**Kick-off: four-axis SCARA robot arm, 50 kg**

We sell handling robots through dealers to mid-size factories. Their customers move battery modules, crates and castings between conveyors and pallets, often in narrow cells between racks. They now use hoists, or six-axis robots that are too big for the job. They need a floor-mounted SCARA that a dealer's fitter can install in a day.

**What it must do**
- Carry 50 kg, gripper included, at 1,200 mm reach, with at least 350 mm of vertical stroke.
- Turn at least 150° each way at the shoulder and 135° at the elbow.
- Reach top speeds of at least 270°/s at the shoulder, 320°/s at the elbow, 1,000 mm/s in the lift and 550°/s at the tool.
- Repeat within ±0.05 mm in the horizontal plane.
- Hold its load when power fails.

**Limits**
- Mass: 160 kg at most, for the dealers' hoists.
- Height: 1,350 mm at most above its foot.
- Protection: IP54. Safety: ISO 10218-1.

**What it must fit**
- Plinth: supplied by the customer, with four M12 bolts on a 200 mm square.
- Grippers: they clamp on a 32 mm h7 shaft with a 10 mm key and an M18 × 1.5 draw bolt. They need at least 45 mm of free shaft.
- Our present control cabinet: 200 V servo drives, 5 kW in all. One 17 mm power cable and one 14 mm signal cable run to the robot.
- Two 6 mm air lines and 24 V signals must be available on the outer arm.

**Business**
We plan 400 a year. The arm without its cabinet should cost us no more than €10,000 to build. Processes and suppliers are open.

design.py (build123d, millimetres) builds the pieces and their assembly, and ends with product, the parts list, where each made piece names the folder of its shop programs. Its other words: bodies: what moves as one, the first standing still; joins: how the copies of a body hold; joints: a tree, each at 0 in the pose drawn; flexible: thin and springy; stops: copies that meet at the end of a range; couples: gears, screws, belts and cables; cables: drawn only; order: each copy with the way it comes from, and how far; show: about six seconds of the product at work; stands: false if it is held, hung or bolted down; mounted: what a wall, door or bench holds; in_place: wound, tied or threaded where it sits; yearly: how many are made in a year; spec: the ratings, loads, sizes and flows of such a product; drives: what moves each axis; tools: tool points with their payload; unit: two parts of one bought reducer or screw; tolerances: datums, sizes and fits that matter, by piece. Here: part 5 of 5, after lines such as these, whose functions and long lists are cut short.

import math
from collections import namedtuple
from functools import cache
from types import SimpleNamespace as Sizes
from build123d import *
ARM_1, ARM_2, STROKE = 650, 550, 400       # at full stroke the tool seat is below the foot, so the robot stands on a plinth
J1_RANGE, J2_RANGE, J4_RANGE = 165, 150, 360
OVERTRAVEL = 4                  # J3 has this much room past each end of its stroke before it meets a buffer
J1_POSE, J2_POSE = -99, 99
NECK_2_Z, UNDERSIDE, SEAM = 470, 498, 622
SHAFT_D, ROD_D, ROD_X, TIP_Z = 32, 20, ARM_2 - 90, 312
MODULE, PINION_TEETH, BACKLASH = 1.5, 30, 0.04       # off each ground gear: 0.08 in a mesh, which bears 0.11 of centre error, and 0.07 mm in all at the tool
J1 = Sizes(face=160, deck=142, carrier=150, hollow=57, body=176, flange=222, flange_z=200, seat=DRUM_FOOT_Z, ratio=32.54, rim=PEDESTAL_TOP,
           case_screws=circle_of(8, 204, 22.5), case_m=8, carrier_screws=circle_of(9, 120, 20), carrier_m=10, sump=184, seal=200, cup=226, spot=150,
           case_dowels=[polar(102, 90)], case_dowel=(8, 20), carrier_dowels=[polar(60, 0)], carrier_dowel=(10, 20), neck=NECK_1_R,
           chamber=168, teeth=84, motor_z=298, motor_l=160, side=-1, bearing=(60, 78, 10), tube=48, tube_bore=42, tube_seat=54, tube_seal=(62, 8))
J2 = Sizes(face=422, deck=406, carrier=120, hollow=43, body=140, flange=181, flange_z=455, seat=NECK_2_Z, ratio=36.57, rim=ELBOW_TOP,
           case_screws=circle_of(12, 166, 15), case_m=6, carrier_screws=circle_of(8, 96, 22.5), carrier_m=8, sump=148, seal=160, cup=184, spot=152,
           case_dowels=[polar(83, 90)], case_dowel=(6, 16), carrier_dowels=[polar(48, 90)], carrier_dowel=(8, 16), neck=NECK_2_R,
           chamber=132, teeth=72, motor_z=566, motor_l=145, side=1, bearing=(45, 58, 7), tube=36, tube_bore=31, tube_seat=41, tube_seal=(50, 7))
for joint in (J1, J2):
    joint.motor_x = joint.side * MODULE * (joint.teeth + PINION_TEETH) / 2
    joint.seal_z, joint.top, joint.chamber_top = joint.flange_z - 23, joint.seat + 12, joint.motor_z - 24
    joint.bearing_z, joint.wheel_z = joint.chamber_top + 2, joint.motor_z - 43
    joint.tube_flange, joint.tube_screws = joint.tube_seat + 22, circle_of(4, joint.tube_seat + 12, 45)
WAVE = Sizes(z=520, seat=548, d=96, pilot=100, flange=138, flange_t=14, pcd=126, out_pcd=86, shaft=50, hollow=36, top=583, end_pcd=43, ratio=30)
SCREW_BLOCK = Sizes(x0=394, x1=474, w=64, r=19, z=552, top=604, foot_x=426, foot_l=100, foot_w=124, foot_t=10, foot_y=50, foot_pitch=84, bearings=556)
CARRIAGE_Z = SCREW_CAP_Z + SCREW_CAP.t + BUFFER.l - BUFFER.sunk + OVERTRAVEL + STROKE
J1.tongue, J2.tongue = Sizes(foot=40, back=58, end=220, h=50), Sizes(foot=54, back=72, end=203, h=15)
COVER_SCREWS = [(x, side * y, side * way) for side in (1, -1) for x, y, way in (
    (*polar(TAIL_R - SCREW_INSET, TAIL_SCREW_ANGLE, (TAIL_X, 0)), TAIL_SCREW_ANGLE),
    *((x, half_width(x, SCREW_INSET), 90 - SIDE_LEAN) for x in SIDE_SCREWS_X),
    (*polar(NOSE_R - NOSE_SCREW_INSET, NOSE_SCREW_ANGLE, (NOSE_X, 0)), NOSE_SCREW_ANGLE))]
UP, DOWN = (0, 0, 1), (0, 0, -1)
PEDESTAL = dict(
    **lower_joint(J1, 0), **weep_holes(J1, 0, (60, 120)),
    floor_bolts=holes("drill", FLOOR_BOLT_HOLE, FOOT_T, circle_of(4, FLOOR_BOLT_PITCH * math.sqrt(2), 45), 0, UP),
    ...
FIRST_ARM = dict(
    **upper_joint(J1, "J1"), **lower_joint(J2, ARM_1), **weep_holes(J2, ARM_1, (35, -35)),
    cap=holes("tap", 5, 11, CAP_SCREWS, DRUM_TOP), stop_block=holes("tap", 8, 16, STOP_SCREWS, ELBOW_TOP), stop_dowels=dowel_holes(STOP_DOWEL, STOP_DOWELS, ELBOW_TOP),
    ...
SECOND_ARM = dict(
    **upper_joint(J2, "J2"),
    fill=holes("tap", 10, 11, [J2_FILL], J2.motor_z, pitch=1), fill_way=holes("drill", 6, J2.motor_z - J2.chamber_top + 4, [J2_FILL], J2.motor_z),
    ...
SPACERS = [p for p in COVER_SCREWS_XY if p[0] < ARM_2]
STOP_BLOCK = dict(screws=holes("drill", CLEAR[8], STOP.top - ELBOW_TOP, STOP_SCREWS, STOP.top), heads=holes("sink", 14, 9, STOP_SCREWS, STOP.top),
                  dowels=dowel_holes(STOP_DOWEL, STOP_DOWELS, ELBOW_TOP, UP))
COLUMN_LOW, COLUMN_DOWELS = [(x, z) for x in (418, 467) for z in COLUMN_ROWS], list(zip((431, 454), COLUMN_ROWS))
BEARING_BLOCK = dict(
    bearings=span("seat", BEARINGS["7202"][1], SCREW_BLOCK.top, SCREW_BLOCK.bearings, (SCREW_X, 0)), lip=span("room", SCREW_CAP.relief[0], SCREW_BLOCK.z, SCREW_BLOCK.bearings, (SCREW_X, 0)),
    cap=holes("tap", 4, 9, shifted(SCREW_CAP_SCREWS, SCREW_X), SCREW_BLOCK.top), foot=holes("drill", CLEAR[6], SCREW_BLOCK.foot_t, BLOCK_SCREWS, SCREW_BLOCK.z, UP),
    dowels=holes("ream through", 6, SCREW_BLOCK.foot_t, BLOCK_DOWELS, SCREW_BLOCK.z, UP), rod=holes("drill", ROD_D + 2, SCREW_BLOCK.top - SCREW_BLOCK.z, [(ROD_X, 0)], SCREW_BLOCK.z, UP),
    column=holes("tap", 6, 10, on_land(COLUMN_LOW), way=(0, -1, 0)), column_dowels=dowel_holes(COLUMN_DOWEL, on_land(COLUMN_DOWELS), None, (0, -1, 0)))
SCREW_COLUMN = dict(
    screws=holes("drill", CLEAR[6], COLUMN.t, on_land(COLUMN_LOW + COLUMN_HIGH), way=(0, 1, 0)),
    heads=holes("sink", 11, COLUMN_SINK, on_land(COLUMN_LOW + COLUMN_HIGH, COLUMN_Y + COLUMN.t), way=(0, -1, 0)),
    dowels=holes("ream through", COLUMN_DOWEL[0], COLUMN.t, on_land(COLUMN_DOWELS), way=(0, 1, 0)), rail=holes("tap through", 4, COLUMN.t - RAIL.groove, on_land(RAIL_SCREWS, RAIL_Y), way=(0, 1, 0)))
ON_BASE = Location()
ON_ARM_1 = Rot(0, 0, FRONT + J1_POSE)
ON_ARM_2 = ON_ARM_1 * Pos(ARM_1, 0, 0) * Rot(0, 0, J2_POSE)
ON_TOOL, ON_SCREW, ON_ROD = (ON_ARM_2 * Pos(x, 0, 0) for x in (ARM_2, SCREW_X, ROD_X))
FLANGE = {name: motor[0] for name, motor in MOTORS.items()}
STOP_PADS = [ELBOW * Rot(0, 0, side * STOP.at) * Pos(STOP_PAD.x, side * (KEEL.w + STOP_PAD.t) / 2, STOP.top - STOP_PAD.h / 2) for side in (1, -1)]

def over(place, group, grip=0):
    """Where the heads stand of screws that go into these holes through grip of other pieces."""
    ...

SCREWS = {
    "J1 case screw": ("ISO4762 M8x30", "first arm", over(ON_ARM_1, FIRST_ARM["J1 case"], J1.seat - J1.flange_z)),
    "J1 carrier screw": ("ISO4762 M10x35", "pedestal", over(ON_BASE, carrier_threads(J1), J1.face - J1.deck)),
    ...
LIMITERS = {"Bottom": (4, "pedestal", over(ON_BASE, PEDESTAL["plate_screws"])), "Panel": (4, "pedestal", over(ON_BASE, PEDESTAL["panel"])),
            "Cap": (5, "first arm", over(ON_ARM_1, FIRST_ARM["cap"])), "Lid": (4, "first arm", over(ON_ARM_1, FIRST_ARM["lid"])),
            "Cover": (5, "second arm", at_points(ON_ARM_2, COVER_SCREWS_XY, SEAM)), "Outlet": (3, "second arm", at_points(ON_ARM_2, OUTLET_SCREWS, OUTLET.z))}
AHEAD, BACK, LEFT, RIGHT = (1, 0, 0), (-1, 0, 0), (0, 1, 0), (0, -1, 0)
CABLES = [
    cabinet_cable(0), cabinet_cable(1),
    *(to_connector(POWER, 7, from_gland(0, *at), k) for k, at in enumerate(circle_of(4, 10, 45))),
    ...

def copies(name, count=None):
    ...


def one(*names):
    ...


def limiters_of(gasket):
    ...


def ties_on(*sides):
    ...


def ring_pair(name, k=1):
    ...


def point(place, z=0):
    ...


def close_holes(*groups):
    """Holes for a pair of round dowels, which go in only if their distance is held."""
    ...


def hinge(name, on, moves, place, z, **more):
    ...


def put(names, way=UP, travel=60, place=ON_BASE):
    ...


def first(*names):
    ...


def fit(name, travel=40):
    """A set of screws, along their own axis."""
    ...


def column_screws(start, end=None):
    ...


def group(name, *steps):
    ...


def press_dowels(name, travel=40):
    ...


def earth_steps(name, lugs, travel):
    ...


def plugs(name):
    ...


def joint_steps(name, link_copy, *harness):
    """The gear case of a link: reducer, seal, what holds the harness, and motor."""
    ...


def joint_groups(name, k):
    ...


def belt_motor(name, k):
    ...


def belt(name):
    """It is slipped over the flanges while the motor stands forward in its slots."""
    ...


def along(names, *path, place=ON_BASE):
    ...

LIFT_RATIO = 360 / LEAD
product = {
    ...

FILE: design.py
    "joints": [
        hinge("J1", "pedestal", "first arm", ON_ARM_1, J1.flange_z, range=[-J1_RANGE - J1_POSE, J1_RANGE - J1_POSE]),
        hinge("J2", "first arm", "second arm", ON_ARM_2, J2.flange_z, range=[-J2_RANGE - J2_POSE, J2_RANGE - J2_POSE]),
        {"name": "J3", "type": "slide", "on": "second arm", "moves": "carriage", "at": point(ON_TOOL, UNDERSIDE), "axis": UP, "range": [-STROKE - OVERTRAVEL, OVERTRAVEL]},      # the controller keeps it to 0 .. -400
        hinge("J4", "carriage", "tool shaft", ON_TOOL, CARRIAGE_Z, range=[-J4_RANGE, J4_RANGE]),
        hinge("J1 centre gear", "first arm", "J1 centre gear", ON_ARM_1, J1.bearing_z), hinge("J1 rotor", "first arm", "J1 rotor", FLANGE["J1"], 10),
        hinge("J2 centre gear", "second arm", "J2 centre gear", ON_ARM_2, J2.bearing_z), hinge("J2 rotor", "second arm", "J2 rotor", FLANGE["J2"], 10),
        hinge("ball screw", "second arm", "ball screw", ON_SCREW, SCREW_BLOCK.bearings), hinge("J3 rotor", "second arm", "J3 rotor", FLANGE["J3"], 10),
        hinge("spline hub", "second arm", "spline hub", ON_TOOL, WAVE.seat), hinge("wave generator", "second arm", "wave generator", ON_TOOL, WAVE.seat),
        hinge("J4 rotor", "second arm", "J4 rotor", FLANGE["J4"], 10),
    ],
    "stops": [{"joint": "J3", "at": OVERTRAVEL, "between": one("Shaft collar", "Upper buffer")}, {"joint": "J3", "at": -STROKE - OVERTRAVEL, "between": one("Lift carriage", "Lower buffer")}],
    "couples": [
        *(couple for k, name, j in ((1, "J1", J1), (2, "J2", J2)) for couple in (
            {"follows": f"{name} centre gear", "drive": name, "ratio": -j.ratio, "between": one(f"{name} centre gear", f"{name} reducer carrier"), "unit": True},
            {"follows": f"{name} rotor", "drive": f"{name} centre gear", "ratio": -j.teeth / PINION_TEETH, "between": one(f"Pinion-{k}", f"{name} centre gear")})),
        {"follows": "ball screw", "drive": "J3", "ratio": -LIFT_RATIO, "between": one("Ball screw", "Ball nut"), "unit": True},
        {"follows": "J3 rotor", "drive": "ball screw", "between": one("J3 motor pulley", "Screw pulley"), "belt": "J3 belt-1"},
        {"follows": "spline hub", "drive": "J4", "ratio": 1, "between": one("Spline nut", "Spline shaft")},
        {"follows": "wave generator", "drive": "spline hub", "ratio": WAVE.ratio + 1, "between": one("J4 wave generator", "J4 reducer output"), "unit": True},
        {"follows": "J4 rotor", "drive": "wave generator", "between": one("J4 motor pulley", "Reducer pulley"), "belt": "J4 belt-1"},
    ],
    # rated and peak: the motor's torque through its gearing at 80 per cent (88 for the screw, 70 for the strain wave), and no more than the reducer bears.
    # Each top speed is that of one axis alone, with up to 20 kg: J1 alone then tilts its bearing with 1650 of the 1764 N m that it bears. Both arms at top speed would make 2560,
    # so the controller limits every move in which axes run together, by the payload. J1 + J2 is the second arm's speed over the floor; tilt is the worst of all poses, all at once:
    #   payload   J1    J1 + J2     J1    J2            J3        tilt of J1   of J2 (bears 980)
    #    0 kg     297   400 deg/s   500   1000 deg/s2   5 m/s2    1590 N m     570 N m
    #   20 kg     200   350         300    600          3         1560         470
    #   50 kg     120   200         250    500          3         1670         650
    "drives": [
        {"joint": "J1", "by": one("J1 motor", "J1 motor rotor"), "rated": 460, "peak": 1225, "speed": 297},
        {"joint": "J2", "by": one("J2 motor", "J2 motor rotor"), "rated": 265, "peak": 660, "speed": 353},
        {"joint": "J3", "by": one("Braked motor", "Braked motor rotor"), "rated": 950, "peak": 2800, "speed": 1120, "brake": True},
        {"joint": "J4", "by": one("Braked motor-2", "Braked motor rotor-2"), "rated": 52, "peak": 100, "speed": 658, "brake": True},
    ],
    "tools": [{"on": "Spline shaft-1", "at": point(ON_TOOL, TIP_Z), "payload_kg": 50}],
    "cables": CABLES,
    "order": [
        *(group(f"{joint} gasket", first(f"{joint} gasket"), put(limiters_of(joint), UP, 5, places[0])) for joint, (_, _, places) in LIMITERS.items()),
        *joint_groups("J1", 1), *joint_groups("J2", 2), belt_motor("J3", 1), belt_motor("J4", 2),
        group("harness bracket", first("Harness bracket"), put(("J2 grommet",), UP, 20)),
        group("stop block", first("Stop block"), *(put([f"Stop pad-{k + 1}"], (0, -side, 0), 20, STOP_PADS[k]) for k, side in enumerate((1, -1)))),
        group("first arm", *joint_steps("J1", "First arm", along(["J1 harness tongue"], (0, 0, 12), (-118, 0, 0), (0, 0, 200), place=ON_ARM_1), fit("J1 tongue screw", 200),
                                        *earth_steps("First arm earth screw", (5, 6), 200)),
              put(("J1 stop bolt",), DOWN), put(("Stop cap",), DOWN, 30), put(("Grease plug-1",), BACK, 20, ON_ARM_1), put(("Grease plug-2",), AHEAD, 20, ON_ARM_1),
              press_dowels("J2 carrier dowel", 60), put(("J2 main seal",)), press_dowels("Stop dowel"), put(["@stop block"]), fit("Stop block screw")),
        group("J4 reducer", first("J4 reducer case", "J4 reducer output", "J4 wave generator"), put(("Spline hub",), DOWN), fit("J4 output screw"), put(("Reducer pulley",)), fit("J4 input screw")),
        group("sleeve", first("Bearing sleeve"), put(ring_pair("Carriage bearing", 1), DOWN, 30), put(ring_pair("Carriage bearing", 2), UP, 30)),
        group("ball screw", first("Ball screw", "Ball nut"), put(ring_pair("Top bearing"), UP, 20)),
        group("column", first("Screw column"), put(("Guide rail",), RIGHT, 40, ON_ARM_2), fit("Rail screw"), put(("Guide block-1",), UP, 160), put(("Guide block-2",), UP, 100)),
        group("lift", first("Bearing block"), put(ring_pair("Screw bearing", 1)), put(ring_pair("Screw bearing", 2)), put(("Screw bearing cap",)), fit("Block cap screw"), put(("Lower buffer",)),
              press_dowels("Column dowel"), put(["@column"], LEFT, 80, ON_ARM_2), column_screws(0, len(COLUMN_LOW)), put(("Lift carriage",), RIGHT, 80, ON_ARM_2), fit("Guide screw"),
              put(["@ball screw"], UP, 680), put(("Screw key",), AHEAD, 10, ON_ARM_2), put(("Screw pulley",), DOWN), put(("Screw locknut",), DOWN, 20)),
        group("nose housing", first("Nose housing"), put(("Nose seal",)), put(("Rod bush",)), put(("Housing dowel",)), fit("Housing plug")),
        group("tie plate", first("Tie plate"), put(ring_pair("Tie bearing"), DOWN, 30), put(("Tie circlip",), DOWN, 20)),
        group("arm cover", first("Arm cover"), put(copies("Cover insert", len(COVER_SCREWS)), DOWN, 55), put(copies("Tower insert", 4) + copies("Outlet insert", 4), UP, 15),
              put(copies("Spacer bolt", len(SPACERS)), DOWN, 55), put(("Brake button",)), put(("Button nut",), DOWN, 150)),
        group("outlet plate", first("Outlet plate"), put(copies("Air coupling", 4)[2:] + one("User socket"), DOWN, 30), put(copies("Coupling nut", 4)[2:] + one("Socket nut"), UP, 30),
              put(("User plug",), DOWN, 20)),
        group("second arm", *joint_steps("J2", "Second arm", put(["@harness bracket"], UP, 200), fit("J2 bracket screw", 200), *earth_steps("Second arm earth screw", (7,), 80)),
              put(("Grease plug-3",), UP, 80), put(["@J4 reducer"], UP, 160), fit("J4 case screw", 90), press_dowels("Block dowel", 100),
              put(["@lift"], UP, 160), fit("Block screw", 100), put(["@J3 servo"], UP, 160), put(copies("Plate washer", 4), UP, 100), belt("J3 belt"), fit("J3 plate screw", 100),
              plugs("J3"), put(["@J4 servo"], UP, 160), belt("J4 belt"),
              *(along([f"{name} lead tray"], (20, 0, 0), (0, 0, 18), (0, side * 90, 0), place=ON_ARM_2) for name, side in (("Left", 1), ("Right", -1))),
              put(copies("Plate washer", 8)[4:]), fit("J4 plate screw"), plugs("J4"),
              put(("Spline shaft", "Spline nut"), DOWN, 690), fit("Spline nut screw", 100), put(["@sleeve"], UP, 90), put(("Shaft locknut",), UP, 30), put(("Shaft plug",), UP, 20),
              put(["@nose housing"], DOWN, 200), fit("Housing screw"), put(("Upper buffer",), DOWN, 110), put(("Guide rod",), DOWN, 660),
              fit("Sleeve screw"), fit("Rod screw"), fit("Ball nut screw"),       # with the carriage at the bottom of its stroke
              put(("Top block",), UP, 30), column_screws(len(COLUMN_LOW)),        # with the carriage at the top
              put(("Shaft collar-1",), DOWN, 100), put(["@tie plate"], DOWN, 100), fit("Tie clamp screw"), put(("Shaft collar-2",), DOWN, 80), put(("Shaft circlip",), DOWN, 60),
              *(put([copy], UP, 15, place) for copy, place in zip(copies("Collar screw"), SCREWS["Collar screw"][2])),
              *({"put": [tie], "in_place": "tied"} for tie in ties_on()),
              put(["@Cover gasket"], UP, 560), put(["@arm cover"], UP, 560), fit("Cover screw", 180), put(["@Outlet gasket"]), put(["@outlet plate"]), fit("Outlet screw"),
              put(("Tower gasket",), UP, 420), put(("Tower cover",), UP, 420), put(copies("Tower limiter", 4)), fit("Tower screw")),
        group("connector bracket", first("Connector bracket"), put(copies("Motor lead socket", 4) + one("User lead socket"), AHEAD, 30)),
        group("panel", first("Connector panel"), put(copies("Standoff", 4) + one("Earth stud"), AHEAD, 20),
              put(("Earth lock washer-4",), BACK, 20), put(("Earth lug-4",), BACK, 20), put(("Earth nut",), BACK, 20),
              put(copies("Gland", 2), AHEAD, 20), put(copies("Gland nut", 2), BACK, 20), put(("Power gland seal", "Signal gland seal"), AHEAD, 25),
              put(copies("Air coupling", 2), BACK, 20), put(copies("Coupling nut", 2), AHEAD, 20), put(("Encoder board",), BACK, 30), fit("Board screw")),
        first("Pedestal"), put(("J1 main seal",)), put(("Drain plug",), UP, 20, over(ON_BASE, PEDESTAL["drain"])[0]),
        *earth_steps("Earth screw", (1, 2, 3), 160), press_dowels("J1 carrier dowel", 70),
        put(["@first arm"], UP, 100), fit("J1 carrier screw", 180), put(["@J1 tube"], DOWN, 320), fit("J1 tube screw", 160), put(("Harness saddle",), DOWN, 160), fit("J1 saddle screw", 160),
        put(["@second arm"], UP, 100), fit("J2 carrier screw", 110), put(["@J2 tube"], DOWN, 250), fit("J2 tube screw", 90),
        along(["J2 harness tongue"], (0, 0, -12), (129, 0, 0), (0, 0, -90), place=ON_ARM_1), fit("J2 tongue screw", 90),
        *({"put": [tie], "in_place": "tied"} for tie in copies("Tongue tie", 2) + one("Saddle tie")),
        put(["@connector bracket"], DOWN, 160), fit("Connector bracket screw", 160), put(copies("Motor lead plug", 4) + one("User lead plug"), AHEAD, 20),
        put(["@Panel gasket"], AHEAD), put(["@panel"], AHEAD), fit("Panel screw"), put(["@Bottom gasket"], DOWN, 20), put(("Bottom plate",), DOWN, 20), fit("Bottom plate screw"),
        put(["@Lid gasket"], DOWN, 20), put(("Elbow lid",), DOWN, 20), fit("Lid screw"), put(["@Cap gasket"], UP, 20), put(("Shoulder cap",), UP, 30), fit("Cap screw"),
    ],
    "show": [
        {"move": {"J1": 40, "J2": -50}, "seconds": 1}, {"move": {"J3": -280}, "seconds": 0.7}, {"move": {"J3": 0}, "seconds": 0.6},
        {"move": {"J1": 190, "J2": -160, "J4": 180}, "seconds": 1.5}, {"move": {"J3": -280}, "seconds": 0.7}, {"move": {"J3": 0}, "seconds": 0.6},
        {"move": {"J1": 0, "J2": 0, "J4": 0}, "seconds": 1.4},
    ],
    "tolerances": {"First arm": close_holes(FIRST_ARM["stop_dowels"]), "Stop block": close_holes(STOP_BLOCK["dowels"]), "Second arm": close_holes(SECOND_ARM["block_dowels"]),
                   "Bearing block": close_holes(BEARING_BLOCK["dowels"], BEARING_BLOCK["column_dowels"]), "Screw column": close_holes(SCREW_COLUMN["dowels"])},
    "stands": False,
    "mounted": ["Pedestal-1"],
    "spec": {"grams": 145000, "volts": 200, "watts": 5000, "ip": 54, "loads": [{"on": "Spline shaft-1", "newtons": 490, "way": DOWN, "at": point(ON_TOOL, TIP_Z)}]},
}
